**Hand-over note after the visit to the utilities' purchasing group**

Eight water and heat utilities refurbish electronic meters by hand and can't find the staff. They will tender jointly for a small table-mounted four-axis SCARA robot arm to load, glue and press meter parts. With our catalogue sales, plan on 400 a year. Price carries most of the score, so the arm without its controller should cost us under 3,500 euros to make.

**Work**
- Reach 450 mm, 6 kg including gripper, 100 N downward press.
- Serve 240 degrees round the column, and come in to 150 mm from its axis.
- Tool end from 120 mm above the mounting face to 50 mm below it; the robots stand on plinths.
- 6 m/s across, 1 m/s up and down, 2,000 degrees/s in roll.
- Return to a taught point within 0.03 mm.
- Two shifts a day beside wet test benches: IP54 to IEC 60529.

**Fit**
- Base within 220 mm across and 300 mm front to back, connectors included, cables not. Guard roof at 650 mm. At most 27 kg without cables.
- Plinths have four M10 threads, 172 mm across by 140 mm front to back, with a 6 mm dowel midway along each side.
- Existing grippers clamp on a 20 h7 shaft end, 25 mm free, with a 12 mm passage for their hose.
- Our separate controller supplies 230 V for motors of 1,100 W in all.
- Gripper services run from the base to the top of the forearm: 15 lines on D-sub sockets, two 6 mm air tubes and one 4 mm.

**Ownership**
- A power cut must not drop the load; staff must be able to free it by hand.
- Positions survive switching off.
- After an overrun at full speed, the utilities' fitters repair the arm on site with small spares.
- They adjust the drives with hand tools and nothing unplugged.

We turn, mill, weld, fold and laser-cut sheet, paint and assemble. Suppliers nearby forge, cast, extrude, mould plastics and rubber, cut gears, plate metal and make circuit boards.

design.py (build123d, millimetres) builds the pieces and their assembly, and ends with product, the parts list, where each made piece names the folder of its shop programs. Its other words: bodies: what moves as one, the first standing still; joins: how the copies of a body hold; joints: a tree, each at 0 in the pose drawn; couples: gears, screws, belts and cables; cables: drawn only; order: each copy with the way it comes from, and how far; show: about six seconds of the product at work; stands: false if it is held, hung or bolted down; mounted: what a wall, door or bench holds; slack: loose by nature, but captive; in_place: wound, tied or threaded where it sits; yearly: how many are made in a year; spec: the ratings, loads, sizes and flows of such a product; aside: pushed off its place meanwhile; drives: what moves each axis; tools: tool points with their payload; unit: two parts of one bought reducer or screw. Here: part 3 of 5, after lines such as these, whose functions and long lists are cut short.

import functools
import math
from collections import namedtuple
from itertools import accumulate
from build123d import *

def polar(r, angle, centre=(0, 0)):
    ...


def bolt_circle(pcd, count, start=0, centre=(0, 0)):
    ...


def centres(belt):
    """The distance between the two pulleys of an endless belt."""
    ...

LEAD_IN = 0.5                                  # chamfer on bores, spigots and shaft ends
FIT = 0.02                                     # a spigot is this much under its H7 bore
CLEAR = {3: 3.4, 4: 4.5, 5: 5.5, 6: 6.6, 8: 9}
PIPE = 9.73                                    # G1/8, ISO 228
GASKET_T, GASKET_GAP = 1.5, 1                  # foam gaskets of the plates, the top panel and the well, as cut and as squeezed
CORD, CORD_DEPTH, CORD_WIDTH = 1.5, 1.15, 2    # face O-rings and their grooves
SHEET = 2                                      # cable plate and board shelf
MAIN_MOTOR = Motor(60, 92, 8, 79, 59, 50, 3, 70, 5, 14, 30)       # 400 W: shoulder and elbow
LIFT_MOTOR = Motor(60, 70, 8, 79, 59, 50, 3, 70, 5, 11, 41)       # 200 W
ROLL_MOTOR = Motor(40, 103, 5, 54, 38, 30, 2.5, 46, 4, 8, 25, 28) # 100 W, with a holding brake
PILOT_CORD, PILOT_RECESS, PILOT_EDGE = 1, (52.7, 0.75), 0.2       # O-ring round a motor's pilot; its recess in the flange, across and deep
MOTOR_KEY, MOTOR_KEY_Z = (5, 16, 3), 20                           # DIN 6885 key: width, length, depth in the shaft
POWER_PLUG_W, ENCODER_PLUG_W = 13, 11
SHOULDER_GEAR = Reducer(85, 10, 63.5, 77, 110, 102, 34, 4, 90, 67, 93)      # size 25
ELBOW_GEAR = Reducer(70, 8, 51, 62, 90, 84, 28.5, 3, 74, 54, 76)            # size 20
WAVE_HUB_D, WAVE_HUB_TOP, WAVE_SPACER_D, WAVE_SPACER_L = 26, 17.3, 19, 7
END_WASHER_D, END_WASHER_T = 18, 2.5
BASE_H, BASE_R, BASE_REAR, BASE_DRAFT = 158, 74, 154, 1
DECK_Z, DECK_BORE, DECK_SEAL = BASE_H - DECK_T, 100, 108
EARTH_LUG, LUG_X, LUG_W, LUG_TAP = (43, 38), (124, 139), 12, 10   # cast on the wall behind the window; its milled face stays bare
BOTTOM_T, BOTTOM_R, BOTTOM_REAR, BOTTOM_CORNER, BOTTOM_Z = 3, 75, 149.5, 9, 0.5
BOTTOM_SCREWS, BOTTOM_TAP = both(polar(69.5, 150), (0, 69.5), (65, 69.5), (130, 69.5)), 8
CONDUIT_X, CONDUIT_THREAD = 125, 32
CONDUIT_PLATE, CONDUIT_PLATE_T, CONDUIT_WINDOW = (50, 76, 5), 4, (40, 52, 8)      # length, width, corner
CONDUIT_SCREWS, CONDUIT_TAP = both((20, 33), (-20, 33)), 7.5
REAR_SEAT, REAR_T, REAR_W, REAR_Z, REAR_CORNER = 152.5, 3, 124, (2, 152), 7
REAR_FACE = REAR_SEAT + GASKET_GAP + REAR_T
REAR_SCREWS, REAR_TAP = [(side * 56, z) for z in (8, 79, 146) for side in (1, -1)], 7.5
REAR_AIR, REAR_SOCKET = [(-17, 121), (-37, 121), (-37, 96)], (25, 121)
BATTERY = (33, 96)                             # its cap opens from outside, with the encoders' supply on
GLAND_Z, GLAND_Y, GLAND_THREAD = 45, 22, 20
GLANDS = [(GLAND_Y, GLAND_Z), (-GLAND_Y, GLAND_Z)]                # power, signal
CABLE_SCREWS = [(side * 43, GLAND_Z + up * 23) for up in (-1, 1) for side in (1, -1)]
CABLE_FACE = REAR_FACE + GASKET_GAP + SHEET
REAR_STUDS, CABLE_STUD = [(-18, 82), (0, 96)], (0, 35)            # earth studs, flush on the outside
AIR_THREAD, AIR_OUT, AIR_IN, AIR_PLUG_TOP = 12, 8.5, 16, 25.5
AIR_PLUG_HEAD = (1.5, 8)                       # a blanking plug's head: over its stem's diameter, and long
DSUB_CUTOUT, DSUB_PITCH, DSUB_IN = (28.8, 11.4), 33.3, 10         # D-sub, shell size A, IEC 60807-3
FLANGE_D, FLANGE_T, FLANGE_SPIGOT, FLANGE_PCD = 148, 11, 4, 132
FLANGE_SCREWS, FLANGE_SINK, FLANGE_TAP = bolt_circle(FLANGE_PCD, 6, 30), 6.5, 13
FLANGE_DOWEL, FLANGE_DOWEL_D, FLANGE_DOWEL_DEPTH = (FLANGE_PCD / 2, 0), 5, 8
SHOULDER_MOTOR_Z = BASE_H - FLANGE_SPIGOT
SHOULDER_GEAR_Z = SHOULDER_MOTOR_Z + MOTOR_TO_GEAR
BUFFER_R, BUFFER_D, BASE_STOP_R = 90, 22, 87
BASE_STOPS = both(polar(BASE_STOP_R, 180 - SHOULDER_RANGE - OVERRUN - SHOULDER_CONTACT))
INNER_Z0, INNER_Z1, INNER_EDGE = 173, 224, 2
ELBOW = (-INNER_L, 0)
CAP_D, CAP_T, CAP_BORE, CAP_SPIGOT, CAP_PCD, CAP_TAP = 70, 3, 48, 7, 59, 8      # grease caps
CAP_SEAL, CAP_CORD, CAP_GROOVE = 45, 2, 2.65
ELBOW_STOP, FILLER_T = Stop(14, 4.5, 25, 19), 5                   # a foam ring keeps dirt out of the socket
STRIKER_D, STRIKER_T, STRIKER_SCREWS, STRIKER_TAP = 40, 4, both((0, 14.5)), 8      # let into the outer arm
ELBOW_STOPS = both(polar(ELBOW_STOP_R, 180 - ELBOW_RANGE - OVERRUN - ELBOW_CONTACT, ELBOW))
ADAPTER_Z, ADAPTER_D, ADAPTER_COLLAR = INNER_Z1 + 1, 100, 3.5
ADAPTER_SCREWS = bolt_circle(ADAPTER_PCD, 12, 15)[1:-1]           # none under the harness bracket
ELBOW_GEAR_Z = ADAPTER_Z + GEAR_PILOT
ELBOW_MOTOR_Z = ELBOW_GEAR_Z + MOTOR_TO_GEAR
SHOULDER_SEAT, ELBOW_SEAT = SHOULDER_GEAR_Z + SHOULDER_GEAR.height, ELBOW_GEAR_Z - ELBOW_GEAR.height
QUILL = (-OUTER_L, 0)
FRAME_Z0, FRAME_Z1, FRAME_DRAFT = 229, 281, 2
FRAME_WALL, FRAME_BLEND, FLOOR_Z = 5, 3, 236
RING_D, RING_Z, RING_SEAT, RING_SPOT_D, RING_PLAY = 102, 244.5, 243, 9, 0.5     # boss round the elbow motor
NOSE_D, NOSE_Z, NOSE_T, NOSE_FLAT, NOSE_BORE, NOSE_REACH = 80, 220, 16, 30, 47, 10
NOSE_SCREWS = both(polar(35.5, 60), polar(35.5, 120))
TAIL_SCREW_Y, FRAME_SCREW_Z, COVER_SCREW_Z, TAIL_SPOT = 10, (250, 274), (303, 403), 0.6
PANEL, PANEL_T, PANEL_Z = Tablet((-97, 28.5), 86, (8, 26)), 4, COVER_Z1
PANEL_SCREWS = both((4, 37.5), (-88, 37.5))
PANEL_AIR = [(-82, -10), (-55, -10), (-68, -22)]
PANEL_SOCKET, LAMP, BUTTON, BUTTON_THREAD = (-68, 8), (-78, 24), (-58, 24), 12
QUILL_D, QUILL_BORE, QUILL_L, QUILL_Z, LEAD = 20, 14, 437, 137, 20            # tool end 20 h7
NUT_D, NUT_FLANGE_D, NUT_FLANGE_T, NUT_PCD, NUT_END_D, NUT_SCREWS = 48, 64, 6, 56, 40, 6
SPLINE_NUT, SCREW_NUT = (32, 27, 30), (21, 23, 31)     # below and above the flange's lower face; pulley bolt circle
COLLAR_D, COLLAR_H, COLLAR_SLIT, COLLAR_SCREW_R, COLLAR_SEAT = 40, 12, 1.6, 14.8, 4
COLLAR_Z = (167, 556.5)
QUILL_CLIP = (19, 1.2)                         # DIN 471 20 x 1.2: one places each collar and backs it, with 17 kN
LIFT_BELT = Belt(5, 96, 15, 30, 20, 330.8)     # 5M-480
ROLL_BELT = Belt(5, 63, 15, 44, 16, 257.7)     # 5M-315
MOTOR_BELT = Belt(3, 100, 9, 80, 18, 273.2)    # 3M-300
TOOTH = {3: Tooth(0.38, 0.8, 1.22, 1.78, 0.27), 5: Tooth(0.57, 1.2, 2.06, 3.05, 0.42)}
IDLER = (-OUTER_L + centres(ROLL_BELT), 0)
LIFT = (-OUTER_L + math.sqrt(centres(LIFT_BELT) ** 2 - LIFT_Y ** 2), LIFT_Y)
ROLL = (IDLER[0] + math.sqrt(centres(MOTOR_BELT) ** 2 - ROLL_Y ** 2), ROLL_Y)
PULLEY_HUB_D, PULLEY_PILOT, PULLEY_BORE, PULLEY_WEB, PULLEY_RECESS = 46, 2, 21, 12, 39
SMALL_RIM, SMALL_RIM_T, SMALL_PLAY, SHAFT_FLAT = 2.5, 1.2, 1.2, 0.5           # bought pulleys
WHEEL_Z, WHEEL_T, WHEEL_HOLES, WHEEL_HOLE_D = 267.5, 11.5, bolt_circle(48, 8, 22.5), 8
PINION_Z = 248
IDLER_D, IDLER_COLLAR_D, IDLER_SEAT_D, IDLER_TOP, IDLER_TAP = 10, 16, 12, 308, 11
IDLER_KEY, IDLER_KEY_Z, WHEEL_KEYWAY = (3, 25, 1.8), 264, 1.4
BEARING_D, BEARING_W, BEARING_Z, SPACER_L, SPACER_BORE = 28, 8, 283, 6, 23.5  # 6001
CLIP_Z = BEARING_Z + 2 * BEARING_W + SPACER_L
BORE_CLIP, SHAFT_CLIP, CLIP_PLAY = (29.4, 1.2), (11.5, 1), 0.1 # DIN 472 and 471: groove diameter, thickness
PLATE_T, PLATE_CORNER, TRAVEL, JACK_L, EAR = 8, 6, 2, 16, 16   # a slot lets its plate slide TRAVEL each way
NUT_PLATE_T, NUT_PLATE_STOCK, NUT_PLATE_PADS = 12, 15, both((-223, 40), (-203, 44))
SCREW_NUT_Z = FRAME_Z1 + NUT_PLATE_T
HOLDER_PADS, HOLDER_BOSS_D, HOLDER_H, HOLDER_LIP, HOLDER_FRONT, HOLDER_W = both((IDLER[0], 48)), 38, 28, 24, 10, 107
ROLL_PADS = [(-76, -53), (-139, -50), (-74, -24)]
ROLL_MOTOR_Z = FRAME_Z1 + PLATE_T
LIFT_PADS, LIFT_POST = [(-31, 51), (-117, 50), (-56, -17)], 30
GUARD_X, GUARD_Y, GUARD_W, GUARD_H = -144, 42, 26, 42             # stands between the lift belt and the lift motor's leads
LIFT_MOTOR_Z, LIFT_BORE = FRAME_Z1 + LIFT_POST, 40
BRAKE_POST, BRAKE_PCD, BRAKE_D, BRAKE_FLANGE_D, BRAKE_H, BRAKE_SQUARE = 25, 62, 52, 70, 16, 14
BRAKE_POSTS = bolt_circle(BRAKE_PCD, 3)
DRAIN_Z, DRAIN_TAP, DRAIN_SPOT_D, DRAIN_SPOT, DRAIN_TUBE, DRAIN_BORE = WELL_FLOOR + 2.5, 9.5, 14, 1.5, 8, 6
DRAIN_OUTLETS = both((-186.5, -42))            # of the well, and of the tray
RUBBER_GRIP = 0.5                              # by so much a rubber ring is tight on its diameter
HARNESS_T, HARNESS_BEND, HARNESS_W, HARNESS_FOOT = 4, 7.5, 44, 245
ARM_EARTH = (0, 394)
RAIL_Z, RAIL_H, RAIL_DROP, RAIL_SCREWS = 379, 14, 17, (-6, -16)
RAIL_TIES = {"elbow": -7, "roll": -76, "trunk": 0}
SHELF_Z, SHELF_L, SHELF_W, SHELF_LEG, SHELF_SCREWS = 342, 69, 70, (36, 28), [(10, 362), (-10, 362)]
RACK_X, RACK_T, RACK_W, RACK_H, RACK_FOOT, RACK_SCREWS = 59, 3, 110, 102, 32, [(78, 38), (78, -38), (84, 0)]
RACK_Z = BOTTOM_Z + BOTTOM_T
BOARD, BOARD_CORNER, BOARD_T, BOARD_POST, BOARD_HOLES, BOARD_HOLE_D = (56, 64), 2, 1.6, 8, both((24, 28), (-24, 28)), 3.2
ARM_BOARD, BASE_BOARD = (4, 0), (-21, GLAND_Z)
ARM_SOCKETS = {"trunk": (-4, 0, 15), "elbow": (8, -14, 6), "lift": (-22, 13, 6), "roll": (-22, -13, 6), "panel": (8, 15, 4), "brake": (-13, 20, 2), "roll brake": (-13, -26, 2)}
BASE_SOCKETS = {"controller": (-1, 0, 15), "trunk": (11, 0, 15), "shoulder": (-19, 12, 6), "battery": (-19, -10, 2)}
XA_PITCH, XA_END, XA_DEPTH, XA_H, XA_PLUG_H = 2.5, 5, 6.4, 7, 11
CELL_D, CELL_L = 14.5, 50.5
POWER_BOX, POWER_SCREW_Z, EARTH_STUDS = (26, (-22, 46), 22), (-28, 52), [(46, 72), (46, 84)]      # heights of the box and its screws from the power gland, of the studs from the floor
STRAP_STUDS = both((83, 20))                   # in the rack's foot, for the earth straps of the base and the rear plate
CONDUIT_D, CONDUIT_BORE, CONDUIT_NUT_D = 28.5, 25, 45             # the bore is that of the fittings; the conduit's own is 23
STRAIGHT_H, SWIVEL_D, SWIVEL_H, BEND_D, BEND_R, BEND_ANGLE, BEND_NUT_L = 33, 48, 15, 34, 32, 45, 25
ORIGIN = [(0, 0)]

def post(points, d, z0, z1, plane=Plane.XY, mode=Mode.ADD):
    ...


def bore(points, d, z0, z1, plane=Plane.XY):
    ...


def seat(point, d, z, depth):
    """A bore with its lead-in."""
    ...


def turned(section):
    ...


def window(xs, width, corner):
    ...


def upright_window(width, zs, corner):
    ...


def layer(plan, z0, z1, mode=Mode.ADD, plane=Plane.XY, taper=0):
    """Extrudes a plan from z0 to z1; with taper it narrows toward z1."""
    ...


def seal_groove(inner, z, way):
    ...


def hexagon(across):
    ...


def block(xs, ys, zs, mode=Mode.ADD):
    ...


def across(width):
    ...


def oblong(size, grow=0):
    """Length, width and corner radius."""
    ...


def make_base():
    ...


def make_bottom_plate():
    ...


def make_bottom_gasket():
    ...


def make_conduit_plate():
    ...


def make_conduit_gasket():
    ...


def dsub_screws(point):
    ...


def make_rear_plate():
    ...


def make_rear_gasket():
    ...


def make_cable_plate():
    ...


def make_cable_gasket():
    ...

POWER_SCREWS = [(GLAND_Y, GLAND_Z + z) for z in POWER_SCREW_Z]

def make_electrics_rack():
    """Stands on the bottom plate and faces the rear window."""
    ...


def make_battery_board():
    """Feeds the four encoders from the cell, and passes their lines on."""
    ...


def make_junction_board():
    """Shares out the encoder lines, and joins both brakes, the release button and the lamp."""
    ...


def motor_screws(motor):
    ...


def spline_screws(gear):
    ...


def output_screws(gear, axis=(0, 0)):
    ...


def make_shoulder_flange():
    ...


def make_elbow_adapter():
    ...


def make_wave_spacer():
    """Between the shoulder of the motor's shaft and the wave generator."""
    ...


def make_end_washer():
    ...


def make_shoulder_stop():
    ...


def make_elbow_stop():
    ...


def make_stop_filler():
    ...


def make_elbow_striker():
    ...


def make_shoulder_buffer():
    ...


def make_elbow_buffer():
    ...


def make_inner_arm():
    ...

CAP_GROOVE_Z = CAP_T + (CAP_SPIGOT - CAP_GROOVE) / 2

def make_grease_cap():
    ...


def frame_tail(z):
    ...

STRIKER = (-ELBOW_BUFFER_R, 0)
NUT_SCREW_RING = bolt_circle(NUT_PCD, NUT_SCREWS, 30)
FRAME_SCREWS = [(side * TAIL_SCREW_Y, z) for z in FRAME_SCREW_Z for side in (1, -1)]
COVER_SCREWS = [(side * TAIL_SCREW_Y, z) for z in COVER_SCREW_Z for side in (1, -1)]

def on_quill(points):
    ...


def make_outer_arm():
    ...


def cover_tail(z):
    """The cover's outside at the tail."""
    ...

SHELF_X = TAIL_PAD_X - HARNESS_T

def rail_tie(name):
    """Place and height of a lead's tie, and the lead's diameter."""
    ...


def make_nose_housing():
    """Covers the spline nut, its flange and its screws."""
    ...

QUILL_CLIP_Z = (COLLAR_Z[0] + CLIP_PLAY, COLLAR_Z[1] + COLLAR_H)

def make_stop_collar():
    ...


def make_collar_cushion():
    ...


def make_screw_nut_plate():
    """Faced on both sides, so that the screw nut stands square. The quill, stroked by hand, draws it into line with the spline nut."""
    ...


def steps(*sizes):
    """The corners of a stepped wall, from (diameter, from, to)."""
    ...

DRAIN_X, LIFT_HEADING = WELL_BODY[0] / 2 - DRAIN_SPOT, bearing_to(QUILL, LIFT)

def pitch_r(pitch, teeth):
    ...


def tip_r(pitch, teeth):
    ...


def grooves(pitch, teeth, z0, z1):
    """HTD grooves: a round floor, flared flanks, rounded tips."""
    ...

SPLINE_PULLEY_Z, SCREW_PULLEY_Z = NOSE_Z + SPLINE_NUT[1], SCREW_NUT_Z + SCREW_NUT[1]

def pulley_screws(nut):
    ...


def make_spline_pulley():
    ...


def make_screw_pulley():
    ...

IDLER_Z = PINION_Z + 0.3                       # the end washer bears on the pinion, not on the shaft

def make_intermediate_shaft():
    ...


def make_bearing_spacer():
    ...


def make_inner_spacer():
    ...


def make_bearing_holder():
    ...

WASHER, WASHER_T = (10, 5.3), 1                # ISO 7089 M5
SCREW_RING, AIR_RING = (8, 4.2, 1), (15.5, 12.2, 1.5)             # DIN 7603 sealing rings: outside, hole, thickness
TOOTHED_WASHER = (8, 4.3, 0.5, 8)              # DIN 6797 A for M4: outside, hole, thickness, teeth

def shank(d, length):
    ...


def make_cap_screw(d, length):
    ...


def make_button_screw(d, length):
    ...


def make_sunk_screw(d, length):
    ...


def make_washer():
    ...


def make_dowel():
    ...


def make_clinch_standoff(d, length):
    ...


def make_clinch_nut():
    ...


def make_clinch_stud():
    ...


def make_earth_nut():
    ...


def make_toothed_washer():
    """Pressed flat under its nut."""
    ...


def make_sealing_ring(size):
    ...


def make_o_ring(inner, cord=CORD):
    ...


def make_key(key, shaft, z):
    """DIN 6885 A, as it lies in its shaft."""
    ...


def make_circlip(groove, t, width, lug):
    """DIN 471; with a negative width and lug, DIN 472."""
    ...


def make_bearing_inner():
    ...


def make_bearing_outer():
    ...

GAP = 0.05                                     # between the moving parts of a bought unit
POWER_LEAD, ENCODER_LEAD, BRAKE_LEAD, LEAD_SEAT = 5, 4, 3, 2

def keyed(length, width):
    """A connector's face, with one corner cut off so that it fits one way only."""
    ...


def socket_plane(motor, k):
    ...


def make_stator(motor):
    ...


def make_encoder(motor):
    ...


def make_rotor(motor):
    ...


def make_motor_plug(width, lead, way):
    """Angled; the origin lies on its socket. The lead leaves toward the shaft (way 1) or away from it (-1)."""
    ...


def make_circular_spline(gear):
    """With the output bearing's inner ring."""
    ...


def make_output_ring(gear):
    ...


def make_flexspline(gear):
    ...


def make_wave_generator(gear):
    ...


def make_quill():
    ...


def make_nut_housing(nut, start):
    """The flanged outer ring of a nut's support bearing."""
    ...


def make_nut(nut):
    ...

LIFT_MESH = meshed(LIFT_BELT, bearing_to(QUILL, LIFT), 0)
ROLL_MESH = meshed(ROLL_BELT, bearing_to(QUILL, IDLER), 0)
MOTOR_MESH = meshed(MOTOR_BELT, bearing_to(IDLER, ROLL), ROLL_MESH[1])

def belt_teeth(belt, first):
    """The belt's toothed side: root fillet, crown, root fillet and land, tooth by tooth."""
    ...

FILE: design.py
def make_belt(belt, mesh):
    back = TOOTH[belt.pitch].back
    c, r1, r2 = centres(belt), pitch_r(belt.pitch, belt.driven) + back, pitch_r(belt.pitch, belt.driver) + back
    a = math.degrees(math.acos((r1 - r2) / c))
    with BuildPart() as loop:
        with BuildSketch():
            with BuildLine():
                ThreePointArc(polar(r1, a), (-r1, 0), polar(r1, -a))
                Line(polar(r1, -a), polar(r2, -a, (c, 0)))
                ThreePointArc(polar(r2, -a, (c, 0)), (c + r2, 0), polar(r2, a, (c, 0)))
                Line(polar(r2, a, (c, 0)), polar(r1, a))
            make_face()
            add(belt_teeth(belt, mesh[0]), mode=Mode.SUBTRACT)
        extrude(amount=belt.width / 2, both=True)
    return loop.part


def small_pulley(belt, hole, half):
    """Flanged; the origin lies in the middle of the teeth."""
    r = tip_r(belt.pitch, belt.driver)
    side = [(r, half - SMALL_RIM_T), (r + SMALL_RIM, half - SMALL_RIM_T), (r + SMALL_RIM, half), (hole / 2, half, LEAD_IN)]
    turned([(x, -z, *rest) for x, z, *rest in side[::-1]] + side)
    grooves(belt.pitch, belt.driver, SMALL_RIM_T - half, half - SMALL_RIM_T)


def pulley_half(belt):
    return (belt.width + SMALL_PLAY) / 2 + SMALL_RIM_T


def set_screw_holes(d, z, r):
    """Two, a quarter turn apart."""
    bore([(0, z)], d, 0, r, Plane.YZ)
    bore([(0, z)], d, 0, -r, Plane.XZ)


LIFT_HUB, ROLL_HUB, BRAKE_HUB = (23, 4, 6, 7), (17, 3, 5, 6.5), (21, 4, 5)      # diameter; thread and length of the set screws; length
HUB_Z = LIFT_BELT.z + pulley_half(LIFT_BELT)   # each pulley seats on its shaft's shoulder, and the brake's hub on the lift pulley
BRAKE_COLLAR, BRAKE_FLANGE_T, DISC_D, DISC_T, BRAKE_LEAD_R = 6, 3, 42, 3.5, 19


def hub_middle(belt, hub):
    return -pulley_half(belt) - hub[3] / 2


def make_motor_pulley(belt, motor, hub):
    half = pulley_half(belt)
    with BuildPart() as pulley:
        small_pulley(belt, motor.shaft, half)
        turned([(motor.shaft / 2, -half - hub[3], LEAD_IN), (hub[0] / 2, -half - hub[3]), (hub[0] / 2, -half), (motor.shaft / 2, -half)])
        set_screw_holes(hub[1], hub_middle(belt, hub), hub[0] / 2)
    return pulley.part


def make_pinion():
    half = (WHEEL_Z - PINION_Z) / 2
    with BuildPart() as pulley:
        small_pulley(ROLL_BELT, IDLER_D, half)
        block((0, IDLER_D / 2 + WHEEL_KEYWAY), across(IDLER_KEY[0]), (-half, half), Mode.SUBTRACT)
    return pulley.part


def make_brake_hub():
    top = LIFT_MOTOR_Z + LIFT_MOTOR.shaft_l - HUB_Z
    with BuildPart() as hub:
        post(ORIGIN, BRAKE_HUB[0], 0, BRAKE_COLLAR)
        layer(window(across(BRAKE_SQUARE), BRAKE_SQUARE, 2), BRAKE_COLLAR, top)
        seat((0, 0), LIFT_MOTOR.shaft, 0, top)
        set_screw_holes(BRAKE_HUB[1], BRAKE_COLLAR / 2, BRAKE_HUB[0] / 2)
    return hub.part


def make_brake_body():
    """Flange, armature, springs and coil."""
    hole, room = BRAKE_HUB[0] / 2 + 1, DISC_D / 2 + 1
    with BuildPart() as body:
        turned([(hole, 0), (BRAKE_FLANGE_D / 2, 0), (BRAKE_FLANGE_D / 2, BRAKE_FLANGE_T), (BRAKE_D / 2, BRAKE_FLANGE_T), (BRAKE_D / 2, BRAKE_H, 1), (hole, BRAKE_H),
                (hole, BRAKE_FLANGE_T + DISC_T), (room, BRAKE_FLANGE_T + DISC_T), (room, BRAKE_FLANGE_T), (hole, BRAKE_FLANGE_T)])
        bore(BRAKE_POSTS, CLEAR[4], 0, BRAKE_FLANGE_T)
        bore([(BRAKE_LEAD_R, 0)], BRAKE_LEAD + 0.2, BRAKE_H - LEAD_SEAT, BRAKE_H)
    return body.part


def make_brake_disc():
    with BuildPart() as disc:
        post(ORIGIN, DISC_D, BRAKE_FLANGE_T, BRAKE_FLANGE_T + DISC_T)
        layer(window(across(BRAKE_SQUARE + GAP), BRAKE_SQUARE + GAP, 2), 0, BRAKE_H, Mode.SUBTRACT)
    return disc.part


# ================================================================ bought: fittings; the origin lies in the panel's outer face
LOCK_NUT = {12: (14, 3), 20: (26, 6), 32: (36, 5)}     # across flats, thickness
FITTING_IN, CONDUIT_SEAT, GRIP_RIBS = 18, 14, 8
GLAND_H, GLAND_FLATS, GLAND_IN, MAIN_LEADS = 27, 25, 10, (12, 10)
TUBE_SEAT, LAMP_IN = 8, 16
TRUNK_LEAD, USER_LEAD, EARTH_LEAD = 6.5, 5.5, 2.6
INSERT_D, INSERT_CONE, INSERT_T, INSERT_SLIT, BUNDLE_R = 29, 8, 10, 0.3, 8.5
INSERT_NUT = (7, 2)                            # length of its thread; thickness of its shoulder
INSERT_Z = INSERT_CONE - FITTING_IN - INSERT_T
# The leads round the trunk in the conduit: diameter, and angle at the base
BUNDLE = {"air 1": (6, 5), "user": (USER_LEAD, 55), "lift": (POWER_LEAD, 105), "earth": (EARTH_LEAD, 141), "elbow": (POWER_LEAD, 177), "roll": (POWER_LEAD, 226),
          "air 3": (4, 270), "air 2": (6, 313)}
# They are laid up round it, so that each lies by turns on the inside and the outside of the arch. They fill 46 % of the conduit
# Only the base grips them. They pass the swivel loose and hang in bows down to their ties: the elbow's twist spreads over 700 mm,
# and draws 9 mm at most from bows that have 20 mm to give.
LAY_R, LAY_TURNS = 7.5, -2
FITTING_TAIL = [(CONDUIT_BORE / 2, INSERT_CONE - FITTING_IN), (INSERT_D / 2, -FITTING_IN), (CONDUIT_THREAD / 2, -FITTING_IN, LEAD_IN), (CONDUIT_THREAD / 2, 0)]


def nut_flats(flats, z0, z1):
    """A hexagon with its corners turned off at both ends."""
    bevel = 0.07 * flats
    with BuildPart(mode=Mode.PRIVATE) as nut:
        turned([(0, z0), (0.585 * flats, z0, bevel), (0.585 * flats, z1, bevel), (0, z1)])
        layer(hexagon(flats), z0, z1, Mode.INTERSECT)
    add(nut.part)


def make_lock_nut(d):
    with BuildPart() as nut:
        nut_flats(LOCK_NUT[d][0], 0, LOCK_NUT[d][1])
        bore(ORIGIN, d, 0, LOCK_NUT[d][1])
    return nut.part


def conduit_nut(z0, z1):
    """The ribbed cap nut that grips the conduit."""
    r = CONDUIT_NUT_D / 2
    with BuildPart(mode=Mode.PRIVATE) as nut:
        turned([(CONDUIT_BORE / 2, z0), (r, z0, 1), (r, z0 + 5), (r - 1.5, z0 + 5), (r - 1.5, z1, 2), (CONDUIT_D / 2 + 0.1, z1), (CONDUIT_D / 2 + 0.1, z1 - CONDUIT_SEAT), (CONDUIT_BORE / 2, z1 - CONDUIT_SEAT)])
        post(bolt_circle(CONDUIT_NUT_D - 6, GRIP_RIBS), 6, z0 + 2, z1 - 2)
    return nut.part


def make_conduit_fitting():
    with BuildPart() as fitting:
        turned([*FITTING_TAIL, (SWIVEL_D / 2 + 2, 0), (SWIVEL_D / 2 + 2, 1), (CONDUIT_NUT_D / 2, 1),
                (CONDUIT_NUT_D / 2, 5, 1), (BEND_D / 2 + 2, 5), (BEND_D / 2 + 2, 8), (CONDUIT_BORE / 2, 8)])
        add(conduit_nut(8, STRAIGHT_H))
        seal_groove(CONDUIT_THREAD, 0, 1)
    return fitting.part


def swivel_race(gap):
    r = BEND_D / 2 + gap
    return [(r, 4 - gap), (r + 2, 4 - gap), (r + 2, 8 + gap), (r, 8 + gap)]

def make_swivel_base():
    with BuildPart() as swivel:
        turned([*FITTING_TAIL, (SWIVEL_D / 2, 0), (SWIVEL_D / 2, 2), (CONDUIT_NUT_D / 2 - 1, 2),
                (CONDUIT_NUT_D / 2 - 1, SWIVEL_H, 1), (BEND_D / 2 + GAP, SWIVEL_H), *swivel_race(GAP)[::-1], (CONDUIT_BORE / 2, 4 - GAP)])
        post(bolt_circle(CONDUIT_NUT_D - 3, GRIP_RIBS), 4, 2, SWIVEL_H - 1)
        seal_groove(CONDUIT_THREAD, 0, 1)
    return swivel.part


BEND_START = SWIVEL_H + 1
BEND_END = Pos(BEND_R, 0, BEND_START) * Rot(0, BEND_ANGLE, 0) * Pos(-BEND_R, 0, 0)


def make_swivel_elbow():
    with BuildPart() as elbow:
        turned([(CONDUIT_BORE / 2, 4), *swivel_race(0)[1:], (BEND_D / 2, BEND_START), (CONDUIT_BORE / 2, BEND_START)])
        revolve(elbow.faces().sort_by(Axis.Z)[-1], Axis((BEND_R, 0, BEND_START), (0, 1, 0)), BEND_ANGLE)
        with BuildPart(mode=Mode.PRIVATE) as end:
            turned([(CONDUIT_BORE / 2, 0), (SWIVEL_D / 2, 0), (SWIVEL_D / 2, 2), (BEND_D / 2 + 1, 2), (BEND_D / 2 + 1, 5), (CONDUIT_BORE / 2, 5)])
            add(conduit_nut(5, BEND_NUT_L))
        add(BEND_END * end.part)
    return elbow.part


def make_cable_insert():
    """Slit to each hole, so that finished leads are laid in from the side. Its nut drives it into the fitting's cone, where it grips them and takes their pull."""
    r, tip = (INSERT_D + RUBBER_GRIP) / 2, (CONDUIT_BORE + RUBBER_GRIP) / 2
    with BuildPart() as insert:
        turned([(TRUNK_LEAD / 2, 0), (r, 0), (r, INSERT_T - INSERT_CONE), (tip, INSERT_T), (TRUNK_LEAD / 2, INSERT_T)])
        for name, (d, angle) in BUNDLE.items():
            bore([polar(BUNDLE_R, angle)], d, 0, INSERT_T)
            with Locations(Rot(0, 0, angle)):
                block((0 if name == "earth" else BUNDLE_R, INSERT_D), across(INSERT_SLIT), (0, INSERT_T), Mode.SUBTRACT)
    return insert.part


INSERT_NUT_H = INSERT_T - INSERT_CONE + INSERT_NUT[0]


def make_insert_nut():
    with BuildPart() as nut:
        nut_flats(LOCK_NUT[CONDUIT_THREAD][0], -INSERT_NUT[1], INSERT_NUT_H)
        bore(ORIGIN, CONDUIT_THREAD, 0, INSERT_NUT_H)
        bore(ORIGIN, CONDUIT_BORE, -INSERT_NUT[1], 0)
    return nut.part


DRAIN_D, DRAIN_H, DRAIN_STUD = 13, 19, 5.5


def make_drain_fitting():
    """Push-in, with a round body and a hexagon inside."""
    with BuildPart() as fitting:
        turned([(0, -DRAIN_STUD), (PIPE / 2, -DRAIN_STUD, LEAD_IN), (PIPE / 2, 0), (DRAIN_D / 2, 0), (DRAIN_D / 2, DRAIN_H - 2, LEAD_IN),
                *steps((DRAIN_TUBE + 2, DRAIN_H - 2, DRAIN_H - 1), (DRAIN_D, DRAIN_H - 1, DRAIN_H), (DRAIN_TUBE + 0.1, DRAIN_H, DRAIN_H - TUBE_SEAT), (0, DRAIN_H - TUBE_SEAT))])
        layer(hexagon(DRAIN_BORE), -DRAIN_STUD, DRAIN_H - TUBE_SEAT, Mode.SUBTRACT)
    return fitting.part


def make_drain_plug():
    """Porous: it lets water out and keeps dust off."""
    with BuildPart() as plug:
        turned([(0, -DRAIN_STUD), (PIPE / 2, -DRAIN_STUD, LEAD_IN), (PIPE / 2, 0), (0, 0)])
        layer(hexagon(5), -3, 0, Mode.SUBTRACT)
    return plug.part


TIE_W, TIE_T, TIE_PLAY, TIE_HEAD = 3.6, 1.2, 0.4, (4.6, 6.4, 6.2)


def make_cable_tie(span, lead):
    """Through a sheet and round its leads; the origin lies on the sheet's other side."""
    inside = (0, SHEET + lead + TIE_PLAY)
    with BuildPart() as tie:
        layer(Pos(0, sum(inside) / 2) * oblong((span + TIE_T, inside[1] + 2 * TIE_T, TIE_T + 0.1)), *across(TIE_W))
        block(across(span - TIE_T), inside, across(TIE_W), Mode.SUBTRACT)
        block(((span - TIE_T) / 2, (span - TIE_T) / 2 + TIE_HEAD[0]), (SHEET + 1, SHEET + 1 + TIE_HEAD[1]), across(TIE_HEAD[2]))
    return tie.part


def make_cable_gland(lead):
    r = GLAND_FLATS / 2
    with BuildPart() as gland:
        turned([(0, -GLAND_IN), (GLAND_THREAD / 2, -GLAND_IN, 1), (GLAND_THREAD / 2, 0), (r, 0), (r, 1), (r - 2, 1), (r - 2, 8), (r - 0.5, 8), (r - 0.5, GLAND_H), (0, GLAND_H)])
        fillet(gland.edges().group_by(Axis.Z)[-1], 4.5)
        nut_flats(GLAND_FLATS, 1, 6)
        nut_flats(GLAND_FLATS, 8, GLAND_H - 5)
        bore(ORIGIN, lead + 0.1, -GLAND_IN, GLAND_H)
        seal_groove(GLAND_THREAD, 0, 1)
    return gland.part


def make_air_bulkhead(tube):
    """A push-in fitting at each end."""
    r, low = tube / 2, -AIR_IN
    with BuildPart() as union:
        nut_flats(LOCK_NUT[AIR_THREAD][0], 0, 4)
        turned([(0, low), (AIR_THREAD / 2, low, LEAD_IN), (AIR_THREAD / 2, AIR_OUT - 2, LEAD_IN), (r + 1, AIR_OUT - 2), (r + 1, AIR_OUT - 1), (r + 2.5, AIR_OUT - 1), (r + 2.5, AIR_OUT), (0, AIR_OUT)])
        bore(ORIGIN, tube - 2, low, AIR_OUT)
        bore(ORIGIN, tube - 2 * FIT, AIR_OUT - TUBE_SEAT - 4, AIR_OUT)
        bore(ORIGIN, tube + 0.1, low, low + TUBE_SEAT)
    return union.part


def make_blanking_plug(tube):
    with BuildPart() as plug:
        r, neck = (tube + AIR_PLUG_HEAD[0]) / 2, AIR_PLUG_TOP - AIR_PLUG_HEAD[1]
        turned([(0, AIR_OUT - TUBE_SEAT - 4), (tube / 2, AIR_OUT - TUBE_SEAT - 4, LEAD_IN), (tube / 2, neck), (r, neck), (r, AIR_PLUG_TOP, 1), (0, AIR_PLUG_TOP)])
    return plug.part


DSUB_FLANGE, DSUB_SHELL, DSUB_BODY = (42, 15.5, 1), (24.6, 7.9, 6), (27.5, 10.7)      # sealing flange; mating and rear shell
DSUB_HOOD, DSUB_PLUG_L = (30, 13, 2), 12


def dsub_shell():
    with BuildSketch(mode=Mode.PRIVATE) as shell:
        Trapezoid(*DSUB_SHELL[:2], 80)
        fillet(shell.vertices(), 2)
    return shell.sketch


def make_user_socket():
    """A feed-through: the user lead plugs into its back."""
    with BuildPart() as socket:
        layer(oblong((*DSUB_FLANGE[:2], 1)), 0, DSUB_FLANGE[2])
        layer(dsub_shell(), 0, DSUB_FLANGE[2] + DSUB_SHELL[2])
        layer(oblong((*DSUB_BODY, 2)), -DSUB_IN, 0)
        layer(dsub_shell(), -DSUB_IN, DSUB_SHELL[2] - DSUB_IN, Mode.SUBTRACT)
        bore(dsub_screws((0, 0)), 3.1, 0, DSUB_FLANGE[2])
        bore([(2.74 * (k - (n - 1) / 2), y) for n, y in ((8, -1.42), (7, 1.42)) for k in range(n)], 1.1, 2, DSUB_FLANGE[2] + DSUB_SHELL[2])
    return socket.part


def make_user_plug():
    end = -DSUB_IN - DSUB_PLUG_L
    with BuildPart() as plug:
        layer(dsub_shell(), -DSUB_IN, DSUB_SHELL[2] - DSUB_IN)
        layer(oblong(DSUB_HOOD), end, -DSUB_IN)
        bore(ORIGIN, USER_LEAD + 0.2, end, end + LEAD_SEAT)
    return plug.part


def make_jack_post():
    with BuildPart() as jack:
        layer(hexagon(4.8), 0, 5)
        turned(shank(3, 5) + [(1.5, 0), (0, 0)])
        bore(ORIGIN, 2.3, 1, 5)
    return jack.part


PANEL_LEAD = 2.5


def make_panel_part(d, cap, height):
    """Lamp or push button: threaded body, bezel, rounded cap."""
    with BuildPart() as part:
        turned([(0, -LAMP_IN), (d / 2, -LAMP_IN, LEAD_IN), (d / 2, 0), (d / 2 + 1, 0), (d / 2 + 1, 2, LEAD_IN), (cap / 2, 2), (cap / 2, height), (0, height)])
        fillet(part.edges().group_by(Axis.Z)[-1], (height - 2) / 2)
        bore(ORIGIN, PANEL_LEAD + 0.2, -LAMP_IN, LEAD_SEAT - LAMP_IN)
    return part.part


# ================================================================ bought: electrics
TAG_T, TAG_L = 0.8, 14


def xa_length(ways):
    return (ways - 1) * XA_PITCH + XA_END


def make_header(ways):
    """JST XA, upright; its row lies along y."""
    with BuildPart() as header:
        block(across(XA_DEPTH), across(xa_length(ways)), (0, XA_H))
        layer(keyed(XA_DEPTH - 1.6, xa_length(ways) - 1.6), 2, XA_H, Mode.SUBTRACT)
    return header.part


def make_header_plug(ways):
    with BuildPart() as plug:
        layer(keyed(XA_DEPTH - 1.6, xa_length(ways) - 1.6), 2, XA_H)
        block(across(XA_DEPTH), across(xa_length(ways)), (XA_H, XA_PLUG_H))
    return plug.part


BATTERY_FLANGE, BATTERY_IN, BATTERY_THREAD, BATTERY_CAP = (25, 3), 58, 16, (20, 5, 6)     # the cap: diameter, height, thread
CELL_TOP = BATTERY_FLANGE[1] - BATTERY_CAP[2]


def make_battery_holder():
    floor = CELL_TOP - CELL_L
    with BuildPart() as holder:
        turned([(0, -BATTERY_IN), (CELL_D / 2 + 1.5, -BATTERY_IN, 1), (CELL_D / 2 + 1.5, -GLAND_IN - 2),
                *steps((GLAND_THREAD, -GLAND_IN - 2, 0), (BATTERY_FLANGE[0], 0, BATTERY_FLANGE[1]), (BATTERY_THREAD, BATTERY_FLANGE[1], CELL_TOP), (CELL_D + 0.3, CELL_TOP, floor), (0, floor))])
        seal_groove(GLAND_THREAD, 0, 1)
        bore(ORIGIN, PANEL_LEAD + 0.2, -BATTERY_IN, LEAD_SEAT - BATTERY_IN)
    return holder.part


def make_battery_cap():
    d, height, thread = BATTERY_CAP
    with BuildPart() as cap:
        turned([(0, -thread), (BATTERY_THREAD / 2, -thread, LEAD_IN), (BATTERY_THREAD / 2, 0), (d / 2, 0), (d / 2, height, 1), (0, height)])
        block(across(d - 6), across(2), (height - 2, height), Mode.SUBTRACT)
        seal_groove(BATTERY_THREAD, 0, 1)
    return cap.part


def make_cell():
    with BuildPart() as cell:
        turned([(0, -CELL_L / 2), (CELL_D / 2, -CELL_L / 2, LEAD_IN), (CELL_D / 2, CELL_L / 2 - 1, LEAD_IN), (2.2, CELL_L / 2 - 1), (2.2, CELL_L / 2), (0, CELL_L / 2)])
    return cell.part


POWER_INLET, POWER_PLUG_L, PLUG_DEPTH = (20, 32), 16, 8
POWER_OUTLETS, OUTLET_W, OUTLET_PLUG_L = [(x, z) for z in (39, 26) for x in (6.5, -6.5)], 9, 10       # shoulder, lift, elbow, roll


def make_power_socket():
    """Takes the power cable's plug, and gives each motor a coded outlet of three poles, earth and screen."""
    width, heights, top = POWER_BOX
    with BuildPart() as socket:
        layer(upright_window(width, heights, 2), 0, top)
        layer(upright_window(10, (POWER_SCREW_Z[0] - 4, POWER_SCREW_Z[1] + 4), 3), 0, 2)
        for plan in [keyed(*POWER_INLET)] + [Pos(*p) * keyed(OUTLET_W, OUTLET_W) for p in POWER_OUTLETS]:
            layer(plan, top - PLUG_DEPTH, top, Mode.SUBTRACT)
        bore([(0, z) for z in POWER_SCREW_Z], CLEAR[3], 0, 2)
    return socket.part


def make_rack_plug(face, rim, length, lead):
    """Keyed and latching; the origin lies in its socket's face."""
    with BuildPart() as plug:
        layer(keyed(*face), -PLUG_DEPTH, 0)
        layer(oblong((face[0] + 2 * rim, face[1] + 2 * rim, rim)), 0, length)
        bore(ORIGIN, lead + 0.2, length - LEAD_SEAT, length)
    return plug.part


def make_ring_terminal():
    with BuildPart() as tag:
        post(ORIGIN, 8.5, 0, TAG_T)
        block((0, TAG_L - 4), across(3.4), (0, TAG_T))
        post([(0, 2)], 4, TAG_L - 7, TAG_L, Plane.YZ)
        bore([(0, 2)], EARTH_LEAD + 0.1, TAG_L - 7, TAG_L, Plane.YZ)
        bore(ORIGIN, 4.3, 0, TAG_T)
    return tag.part


# ================================================================ places
def at(point, z, turn=0):
    return Location((*point, z), (0, 0, turn))


def under(point, z, turn=0):
    """Upside down."""
    return at(point, z, turn) * Rot(180, 0, 0)


def rear(point, x, turn=0):
    """Facing +x; the point is (y, z)."""
    return Location(Plane.YZ.offset(x)) * at(point, 0, turn)


def front(point, x, turn=0):
    return rear(point, x, turn) * Rot(180, 0, 0)


def behind(t):
    """On the inner face of a panel so thick."""
    return under(O, -t)


def set_screw_places(motor, hub, z):
    tip = motor.shaft / 2 - SHAFT_FLAT
    return [at(O, z, turn) * rear(O, tip + hub[2]) for turn in (0, 90)]


O = (0, 0)
ARM = Pos(*ELBOW)
SQUEEZE = (GASKET_T - GASKET_GAP) / 2
SEAL_Z = CORD_DEPTH / 2
SHOULDER_MOTOR_AT, ELBOW_MOTOR_AT = at(O, SHOULDER_MOTOR_Z), under(ELBOW, ELBOW_MOTOR_Z, -90)
SHOULDER_GEAR_AT, ELBOW_GEAR_AT = at(O, SHOULDER_GEAR_Z), under(ELBOW, ELBOW_GEAR_Z, -90)
MAIN_MOTORS, GEARS = [SHOULDER_MOTOR_AT, ELBOW_MOTOR_AT], [SHOULDER_GEAR_AT, ELBOW_GEAR_AT]
LIFT_MOTOR_AT, ROLL_MOTOR_AT = ARM * at(LIFT, LIFT_MOTOR_Z, 180), ARM * under(ROLL, ROLL_MOTOR_Z)
LIFT_TURN, ROLL_TURN, IDLER_TURN = LIFT_MESH[1], MOTOR_MESH[1], ROLL_MESH[1]
LIFT_PULLEY_AT, ROLL_PULLEY_AT = ARM * at(LIFT, LIFT_BELT.z, LIFT_TURN), ARM * under(ROLL, MOTOR_BELT.z, ROLL_TURN)
BRAKE_HUB_AT = ARM * at(LIFT, HUB_Z, LIFT_TURN)
SHOULDER_DRIVE, ELBOW_DRIVE, LIFT_DRIVE, ROLL_DRIVE = zip(MAIN_MOTORS + [LIFT_MOTOR_AT, ROLL_MOTOR_AT], (MAIN_MOTOR, MAIN_MOTOR, LIFT_MOTOR, ROLL_MOTOR))
# Power plugs, then encoder plugs, whose leads leave toward the shaft; and those whose leads leave the other way
PLUGS_FORWARD = [SHOULDER_DRIVE], [SHOULDER_DRIVE, LIFT_DRIVE]
PLUGS_BACK = [ELBOW_DRIVE, ROLL_DRIVE, LIFT_DRIVE], [ELBOW_DRIVE, ROLL_DRIVE]
END_WASHERS = [gear * Pos(0, 0, WAVE_HUB_TOP) for gear in GEARS] + [ARM * under(IDLER, PINION_Z)]
CAPS = [under(O, INNER_Z1), at(ELBOW, INNER_Z0)]
COLLARS = [ARM * at(QUILL, z, turn) for z, turn in zip(COLLAR_Z, (0, -90))]
SLIDES = [ARM * at(p, FRAME_Z1) for p in HOLDER_PADS + ROLL_PADS] + [ARM * at(p, LIFT_MOTOR_Z) for p in LIFT_PADS]
JACKS = [SLIDES[k] * rear((0, PLATE_T / 2), 2.5 + JACK_L) for k in (0, 1, 2, 5)]
SHOULDER_STOP_AT, STRIKER_AT, WELL_AT = under((-BUFFER_R, 0), INNER_Z0), ARM * under(STRIKER, FRAME_Z0), ARM * at(QUILL, SCREW_NUT_Z)
DRAINS = [WELL_AT * rear((0, DRAIN_Z), DRAIN_X), ARM * at(DRAIN_OUTLETS[0], FLOOR_Z - DRAIN_SPOT)]
GUARD_AT = ARM * Location(Plane((GUARD_X, GUARD_Y, LIFT_MOTOR_Z), x_dir=(-1, 0, 0), z_dir=(0, 1, 0)))
RACK_FACE = RACK_X + RACK_T
BASE_BOARD_AT, ARM_BOARD_AT = rear(BASE_BOARD, RACK_X + BOARD_POST), ARM * at(ARM_BOARD, SHELF_Z + BOARD_POST)
HEADERS = {(board, name): (place * Pos(x, y, BOARD_T), ways) for board, place, sockets in (("base", BASE_BOARD_AT, BASE_SOCKETS), ("arm", ARM_BOARD_AT, ARM_SOCKETS))
           for name, (x, y, ways) in sockets.items()}
AIR_SEATS = [rear(p, REAR_FACE) for p in REAR_AIR] + [ARM * at(p, PANEL_Z) for p in PANEL_AIR]
BULKHEADS = [place * at(O, AIR_RING[2]) for place in AIR_SEATS]
LARGE_AIR, SMALL_AIR = [BULKHEADS[k] for k in (0, 1, 3, 4)], [BULKHEADS[k] for k in (2, 5)]
USER_SOCKETS = [rear(REAR_SOCKET, REAR_FACE), ARM * at(PANEL_SOCKET, PANEL_Z)]
LAMP_AT, BUTTON_AT = ARM * at(LAMP, PANEL_Z), ARM * at(BUTTON, PANEL_Z)
FITTING_AT, SWIVEL_AT = at((CONDUIT_X, 0), BASE_H), at(ELBOW, PANEL_Z)
CONDUIT_ENDS, CONDUIT_SEATS = [FITTING_AT, SWIVEL_AT], [FITTING_AT * at(p, 0) for p in CONDUIT_SCREWS]
PANEL_NUTS = [place * behind(REAR_T) for place in AIR_SEATS[:3]] + [place * behind(PANEL_T) for place in AIR_SEATS[3:] + [BUTTON_AT, LAMP_AT]]
CABLE_SEATS, PANEL_SEATS = [rear(p, CABLE_FACE) for p in CABLE_SCREWS], [ARM * at(p, PANEL_Z) for p in PANEL_SCREWS]
BRACKET_SEATS = [ARM * rear((y, z), frame_tail(z) - TAIL_SPOT) for y, z in FRAME_SCREWS]
COVER_SEATS = [ARM * rear((y, z), cover_tail(z - 3)) for y, z in COVER_SCREWS]
POWER_AT, BATTERY_AT = rear(GLANDS[0], RACK_FACE), rear(BATTERY, REAR_FACE)
INLET_AT, OUTLETS_AT = POWER_AT * at(O, POWER_BOX[2]), [POWER_AT * at(p, POWER_BOX[2]) for p in POWER_OUTLETS]
GLAND_SEATS = [(rear(p, CABLE_FACE), SHEET) for p in GLANDS] + [(BATTERY_AT, REAR_T)]
# Each earth stud takes one terminal: its place, and the sheet's thickness. The last terminal lies on the base's lug.
STUDS = [(rear(EARTH_STUDS[0], RACK_FACE, -90), RACK_T), (rear(EARTH_STUDS[1], RACK_FACE, 90), RACK_T), *[(at(p, RACK_Z + RACK_T), RACK_T) for p in STRAP_STUDS],
         *[(front(p, REAR_FACE - REAR_T, -90), REAR_T) for p in REAR_STUDS], (front(CABLE_STUD, CABLE_FACE - SHEET, 90), SHEET), (ARM * front(ARM_EARTH, SHELF_X), HARNESS_T)]
TAGS = [place for place, _ in STUDS] + [rear(EARTH_LUG, LUG_X[1], -90)]
RAIL_AT, TIES_AT = ARM * front((0, RAIL_Z), SHELF_X), {name: ARM * at(*rail_tie(name)[:2], 180) for name in RAIL_TIES}


def headers(ways):
    return [place for place, n in HEADERS.values() if n == ways]


def plugs(motors, k):
    return [place * Location(socket_plane(motor, k)) for place, motor in motors[k]]


if __name__ == "__main__":
    assembly = Compound(children=[
        Location((0, 0, 0)) * make_base(),  # Base-1
        at(O, BOTTOM_Z) * make_bottom_plate(),  # Bottom plate-1
        at(O, RACK_Z - SQUEEZE) * make_bottom_gasket(),  # Bottom gasket-1
        *[under(p, BOTTOM_Z) * make_sunk_screw(3, 10) for p in BOTTOM_SCREWS],  # Bottom screw
        at((RACK_X, 0), RACK_Z) * make_electrics_rack(),  # Electrics rack-1
        *[under(p, BOTTOM_Z) * make_sunk_screw(3, 6) for p in RACK_SCREWS],  # Rack screw
        BASE_BOARD_AT * make_battery_board(),  # Battery board-1
        ARM_BOARD_AT * make_junction_board(),  # Junction board-1
        *[board * at(p, -BOARD_POST) * make_clinch_standoff(3, BOARD_POST) for board in (BASE_BOARD_AT, ARM_BOARD_AT) for p in BOARD_HOLES],  # Board standoff
        *[board * at(p, BOARD_T) * make_cap_screw(3, 6) for board in (BASE_BOARD_AT, ARM_BOARD_AT) for p in BOARD_HOLES],  # Board screw
        *[place * make_header(15) for place in headers(15)],  # Trunk header
        *[place * make_header_plug(15) for place in headers(15)],  # Trunk plug
        *[place * make_header(6) for place in headers(6)],  # Encoder header
        *[place * make_header_plug(6) for place in headers(6)],  # Encoder board plug
        *[place * make_header(4) for place in headers(4)],  # Panel header
        *[place * make_header_plug(4) for place in headers(4)],  # Panel plug
        *[place * make_header(2) for place in headers(2)],  # Two-way header
        *[place * make_header_plug(2) for place in headers(2)],  # Two-way plug
        BATTERY_AT * make_battery_holder(),  # Battery holder-1
        BATTERY_AT * at(O, CELL_TOP - CELL_L / 2) * make_cell(),  # Cell-1
        BATTERY_AT * at(O, BATTERY_FLANGE[1]) * make_battery_cap(),  # Battery cap-1
        BATTERY_AT * at(O, BATTERY_FLANGE[1] + SEAL_Z) * make_o_ring(BATTERY_THREAD),  # Battery cap seal-1
        POWER_AT * make_power_socket(),  # Power socket-1
        INLET_AT * make_rack_plug(POWER_INLET, 2, POWER_PLUG_L, MAIN_LEADS[0]),  # Power plug-1
        *[place * make_rack_plug((OUTLET_W, OUTLET_W), 1, OUTLET_PLUG_L, POWER_LEAD) for place in OUTLETS_AT],  # Motor lead plug
        *[rear(p, RACK_FACE + 2) * make_cap_screw(3, 6) for p in POWER_SCREWS],  # Holder screw
        *[place * make_ring_terminal() for place in TAGS],  # Earth terminal
        *[place * at(O, -t) * make_clinch_stud() for place, t in STUDS],  # Earth stud
        *[place * at(O, TAG_T) * make_toothed_washer() for place in TAGS],  # Earth washer
        *[place * at(O, TAG_T + TOOTHED_WASHER[2]) * make_earth_nut() for place, _ in STUDS],  # Earth nut
        TAGS[-1] * at(O, TAG_T + TOOTHED_WASHER[2]) * make_cap_screw(4, 10),  # Earth screw-1
        rear(O, REAR_SEAT - SQUEEZE) * make_rear_gasket(),  # Rear gasket-1
        rear(O, REAR_FACE - REAR_T) * make_rear_plate(),  # Rear plate-1
        *[front(p, REAR_FACE - REAR_T) * make_clinch_nut() for p in CABLE_SCREWS],  # Clinch nut
        *[rear(p, REAR_FACE) * make_button_screw(4, 10) for p in REAR_SCREWS],  # Rear screw
        rear(O, REAR_FACE - SQUEEZE) * make_cable_gasket(),  # Cable gasket-1
        rear(O, CABLE_FACE - SHEET) * make_cable_plate(),  # Cable plate-1
        *[place * at(O, SCREW_RING[2]) * make_button_screw(4, 10) for place in CABLE_SEATS],  # Cable plate screw
        *[place * make_sealing_ring(SCREW_RING) for place in CABLE_SEATS + BRACKET_SEATS + PANEL_SEATS + CONDUIT_SEATS],  # Screw seal
        rear(GLANDS[0], CABLE_FACE, 30) * make_cable_gland(MAIN_LEADS[0]),  # Power gland-1
        rear(GLANDS[1], CABLE_FACE, 30) * make_cable_gland(MAIN_LEADS[1]),  # Signal gland-1
        *[place * at(O, SEAL_Z) * make_o_ring(GLAND_THREAD) for place, _ in GLAND_SEATS],  # Gland seal
        *[place * behind(t) * make_lock_nut(GLAND_THREAD) for place, t in GLAND_SEATS],  # Gland nut
        *[place * make_air_bulkhead(6) for place in LARGE_AIR],  # Large air bulkhead
        *[place * make_air_bulkhead(4) for place in SMALL_AIR],  # Small air bulkhead
        *[place * make_sealing_ring(AIR_RING) for place in AIR_SEATS],  # Bulkhead seal
        *[place * make_lock_nut(AIR_THREAD) for place in PANEL_NUTS],  # Panel nut
        *[place * make_blanking_plug(6) for place in LARGE_AIR],  # Large blanking plug
        *[place * make_blanking_plug(4) for place in SMALL_AIR],  # Small blanking plug
        *[place * make_user_socket() for place in USER_SOCKETS],  # User socket
        *[place * make_user_plug() for place in USER_SOCKETS],  # User plug
        *[place * at(p, DSUB_FLANGE[2]) * make_jack_post() for place in USER_SOCKETS for p in dsub_screws(O)],  # Jack post
        FITTING_AT * at(O, -CONDUIT_PLATE_T - GASKET_GAP - SQUEEZE) * make_conduit_gasket(),  # Conduit gasket-1
        FITTING_AT * at(O, -CONDUIT_PLATE_T) * make_conduit_plate(),  # Conduit plate-1
        *[place * at(O, SCREW_RING[2]) * make_button_screw(4, 12) for place in CONDUIT_SEATS],  # Conduit plate screw
        FITTING_AT * make_conduit_fitting(),  # Conduit fitting-1
        *[place * at(O, SEAL_Z) * make_o_ring(CONDUIT_THREAD) for place in CONDUIT_ENDS],  # Fitting seal
        FITTING_AT * at(O, INSERT_Z) * make_cable_insert(),  # Base cable insert-1
        FITTING_AT * at(O, INSERT_Z, 30) * make_insert_nut(),  # Insert nut-1
        at(O, BASE_H - SEAL_Z) * make_o_ring(DECK_SEAL),  # Flange seal-1
        at(O, BASE_H) * make_shoulder_flange(),  # Shoulder flange-1
        at(FLANGE_DOWEL, BASE_H - FLANGE_DOWEL_DEPTH) * make_dowel(),  # Flange dowel-1
        *[at(p, BASE_H + FLANGE_T - FLANGE_SINK) * make_cap_screw(6, 16) for p in FLANGE_SCREWS],  # Flange screw
        *[at(p, BASE_H) * make_cap_screw(10, 20) for p in BASE_STOPS],  # Base stop screw
        *[place * make_stator(MAIN_MOTOR) for place in MAIN_MOTORS],  # Main stator
        *[place * make_rotor(MAIN_MOTOR) for place in MAIN_MOTORS],  # Main rotor
        *[place * make_encoder(MAIN_MOTOR) for place in MAIN_MOTORS],  # Main encoder
        *[place * at(O, MAIN_MOTOR.pilot_h) * make_wave_spacer() for place in MAIN_MOTORS],  # Wave spacer
        *[place * make_key(MOTOR_KEY, MAIN_MOTOR.shaft, MOTOR_KEY_Z) for place in MAIN_MOTORS],  # Motor key
        *[place * at(O, PILOT_RECESS[1] / 2) * make_o_ring(MAIN_MOTOR.pilot, PILOT_CORD) for place in MAIN_MOTORS],  # Motor seal
        *[place * under(p, -MAIN_MOTOR.flange) * make_cap_screw(5, 16) for place in MAIN_MOTORS + [LIFT_MOTOR_AT] for p in motor_screws(MAIN_MOTOR)],  # Motor screw
        *[place * make_motor_plug(POWER_PLUG_W, POWER_LEAD, 1) for place in plugs(PLUGS_FORWARD, 0)],  # Forward power plug
        *[place * make_motor_plug(ENCODER_PLUG_W, ENCODER_LEAD, 1) for place in plugs(PLUGS_FORWARD, 1)],  # Forward encoder plug
        *[place * make_motor_plug(POWER_PLUG_W, POWER_LEAD, -1) for place in plugs(PLUGS_BACK, 0)],  # Rearward power plug
        *[place * make_motor_plug(ENCODER_PLUG_W, ENCODER_LEAD, -1) for place in plugs(PLUGS_BACK, 1)],  # Rearward encoder plug
        *[place * make_end_washer() for place in END_WASHERS],  # End washer
        *[place * at(O, END_WASHER_T) * make_cap_screw(5, 12) for place in END_WASHERS[:2]],  # End screw
        SHOULDER_GEAR_AT * make_circular_spline(SHOULDER_GEAR),  # Shoulder circular spline-1
        SHOULDER_GEAR_AT * make_output_ring(SHOULDER_GEAR),  # Shoulder output ring-1
        SHOULDER_GEAR_AT * make_flexspline(SHOULDER_GEAR),  # Shoulder flexspline-1
        SHOULDER_GEAR_AT * make_wave_generator(SHOULDER_GEAR),  # Shoulder wave generator-1
        SHOULDER_GEAR_AT * at(O, SEAL_Z) * make_o_ring(SHOULDER_GEAR.inner_seal),  # Shoulder spline seal-1

        at(O, SHOULDER_SEAT - SEAL_Z) * make_o_ring(SHOULDER_GEAR.outer_seal),  # Shoulder output seal-1
        *[under(p, SHOULDER_MOTOR_Z + 4.5) * make_cap_screw(4, 16) for p in spline_screws(SHOULDER_GEAR)],  # Shoulder spline screw
        *[at(p, INNER_Z1 - 4.5) * make_cap_screw(4, 30) for p in output_screws(SHOULDER_GEAR)],  # Shoulder output screw
        Location((0, 0, 0)) * make_inner_arm(),  # Inner arm-1
        *[place * make_grease_cap() for place in CAPS],  # Grease cap
        *[place * at(O, CAP_GROOVE_Z + CAP_GROOVE / 2) * make_o_ring(CAP_SEAL - 0.5, CAP_CORD) for place in CAPS],  # Cap seal
        *[place * under(p, 0) * make_sunk_screw(3, 10) for place in CAPS for p in bolt_circle(CAP_PCD, 3)],  # Cap screw
        SHOULDER_STOP_AT * make_shoulder_stop(),  # Shoulder stop-1
        SHOULDER_STOP_AT * make_shoulder_buffer(),  # Shoulder buffer-1
        at((-BUFFER_R, 0), INNER_Z1) * make_sunk_screw(5, 16),  # Shoulder stop screw-1
        *[at(p, INNER_Z1) * make_elbow_stop() for p in ELBOW_STOPS],  # Elbow stop
        STRIKER_AT * make_elbow_striker(),  # Elbow striker-1
        STRIKER_AT * make_elbow_buffer(),  # Elbow buffer-1
        *[STRIKER_AT * at(p, 0) * make_sunk_screw(4, 10) for p in STRIKER_SCREWS],  # Striker screw
        *[under(p, INNER_Z0) * make_sunk_screw(5, 16) for p in ELBOW_STOPS],  # Elbow stop screw
        *[at(p, INNER_Z1 - FILLER_T) * make_stop_filler() for p in ELBOW_STOPS],  # Stop filler
        ELBOW_GEAR_AT * make_circular_spline(ELBOW_GEAR),  # Elbow circular spline-1
        ELBOW_GEAR_AT * make_output_ring(ELBOW_GEAR),  # Elbow output ring-1
        ELBOW_GEAR_AT * make_flexspline(ELBOW_GEAR),  # Elbow flexspline-1
        ELBOW_GEAR_AT * make_wave_generator(ELBOW_GEAR),  # Elbow wave generator-1
        ELBOW_GEAR_AT * at(O, SEAL_Z) * make_o_ring(ELBOW_GEAR.inner_seal),  # Elbow spline seal-1
        at(ELBOW, ELBOW_SEAT + SEAL_Z) * make_o_ring(ELBOW_GEAR.outer_seal),  # Elbow output seal-1
        *[ARM * at(p, ELBOW_MOTOR_Z - 3.5) * make_cap_screw(3, 16) for p in spline_screws(ELBOW_GEAR)],  # Elbow spline screw
        *[ARM * under(p, INNER_Z0 + 3.5) * make_cap_screw(3, 30) for p in output_screws(ELBOW_GEAR)],  # Elbow output screw
        at(ELBOW, ADAPTER_Z) * make_elbow_adapter(),  # Elbow adapter-1
        *[ARM * at(p, RING_SEAT) * make_cap_screw(4, 16) for p in ADAPTER_SCREWS],  # Adapter screw
        ARM * make_outer_arm(),  # Outer arm-1
        ARM * at(QUILL, NOSE_Z) * make_nut_housing(SPLINE_NUT, 30),  # Spline nut housing-1
        ARM * at(QUILL, NOSE_Z) * make_nut(SPLINE_NUT),  # Spline nut-1
        *[ARM * under(p, NOSE_Z) * make_cap_screw(4, 16) for p in on_quill(NUT_SCREW_RING)],  # Spline nut screw
        ARM * at(QUILL, NOSE_Z - NOSE_T) * make_nose_housing(),  # Nose housing-1
        *[ARM * under(p, NOSE_Z - NOSE_T + 3.5) * make_cap_screw(3, 20) for p in on_quill(NOSE_SCREWS)],  # Nose screw
        ARM * at(QUILL, SPLINE_PULLEY_Z) * make_spline_pulley(),  # Spline pulley-1
        ARM * at(QUILL, SCREW_PULLEY_Z) * make_screw_pulley(),  # Screw pulley-1
        *[ARM * at(p, z + PULLEY_WEB) * make_cap_screw(4, 20) for nut, z in ((SPLINE_NUT, SPLINE_PULLEY_Z), (SCREW_NUT, SCREW_PULLEY_Z)) for p in on_quill(pulley_screws(nut))],  # Pulley screw
        ARM * at(QUILL, FRAME_Z1) * make_screw_nut_plate(),  # Screw nut plate-1
        *[ARM * at(p, SCREW_NUT_Z) * make_washer() for p in NUT_PLATE_PADS],  # Nut plate washer
        *[ARM * at(p, SCREW_NUT_Z + WASHER_T) * make_cap_screw(5, 22) for p in NUT_PLATE_PADS],  # Nut plate screw
        ARM * at(QUILL, SCREW_NUT_Z) * make_nut_housing(SCREW_NUT, 0),  # Screw nut housing-1
        ARM * at(QUILL, SCREW_NUT_Z) * make_nut(SCREW_NUT),  # Screw nut-1
        *[ARM * at(p, SCREW_NUT_Z + NUT_FLANGE_T) * make_cap_screw(4, 16) for p in on_quill(bolt_circle(NUT_PCD, NUT_SCREWS))],  # Screw nut screw
        ARM * at(QUILL, QUILL_Z) * make_quill(),  # Quill-1
        *[place * make_stop_collar() for place in COLLARS],  # Stop collar
        *[place * Location(Plane.XZ) * at((-COLLAR_SCREW_R, COLLAR_H / 2), COLLAR_SEAT) * make_cap_screw(4, 12) for place in COLLARS],  # Collar screw
        *[ARM * at(QUILL, z, 90) * make_circlip(*QUILL_CLIP, 2.6, 4) for z in QUILL_CLIP_Z],  # Quill circlip
        COLLARS[0] * at(O, COLLAR_H) * make_collar_cushion(),  # Collar cushion-1
        ARM * at(IDLER, FRAME_Z1) * make_bearing_holder(),  # Bearing holder-1
        *[ARM * at(IDLER, z) * make_bearing_outer() for z in (BEARING_Z, CLIP_Z - BEARING_W)],  # Bearing outer ring
        *[ARM * at(IDLER, z) * make_bearing_inner() for z in (BEARING_Z, CLIP_Z - BEARING_W)],  # Bearing inner ring
        ARM * at(IDLER, BEARING_Z + BEARING_W) * make_bearing_spacer(),  # Bearing spacer-1
        ARM * at(IDLER, BEARING_Z + BEARING_W) * make_inner_spacer(),  # Inner spacer-1
        ARM * at(IDLER, CLIP_Z) * make_circlip(*BORE_CLIP, -2.9, -4.8),  # Bore circlip-1
        ARM * at(IDLER, CLIP_Z) * make_circlip(*SHAFT_CLIP, 1.8, 3.3),  # Shaft circlip-1
        ARM * at(IDLER, IDLER_Z, IDLER_TURN) * make_intermediate_shaft(),  # Intermediate shaft-1
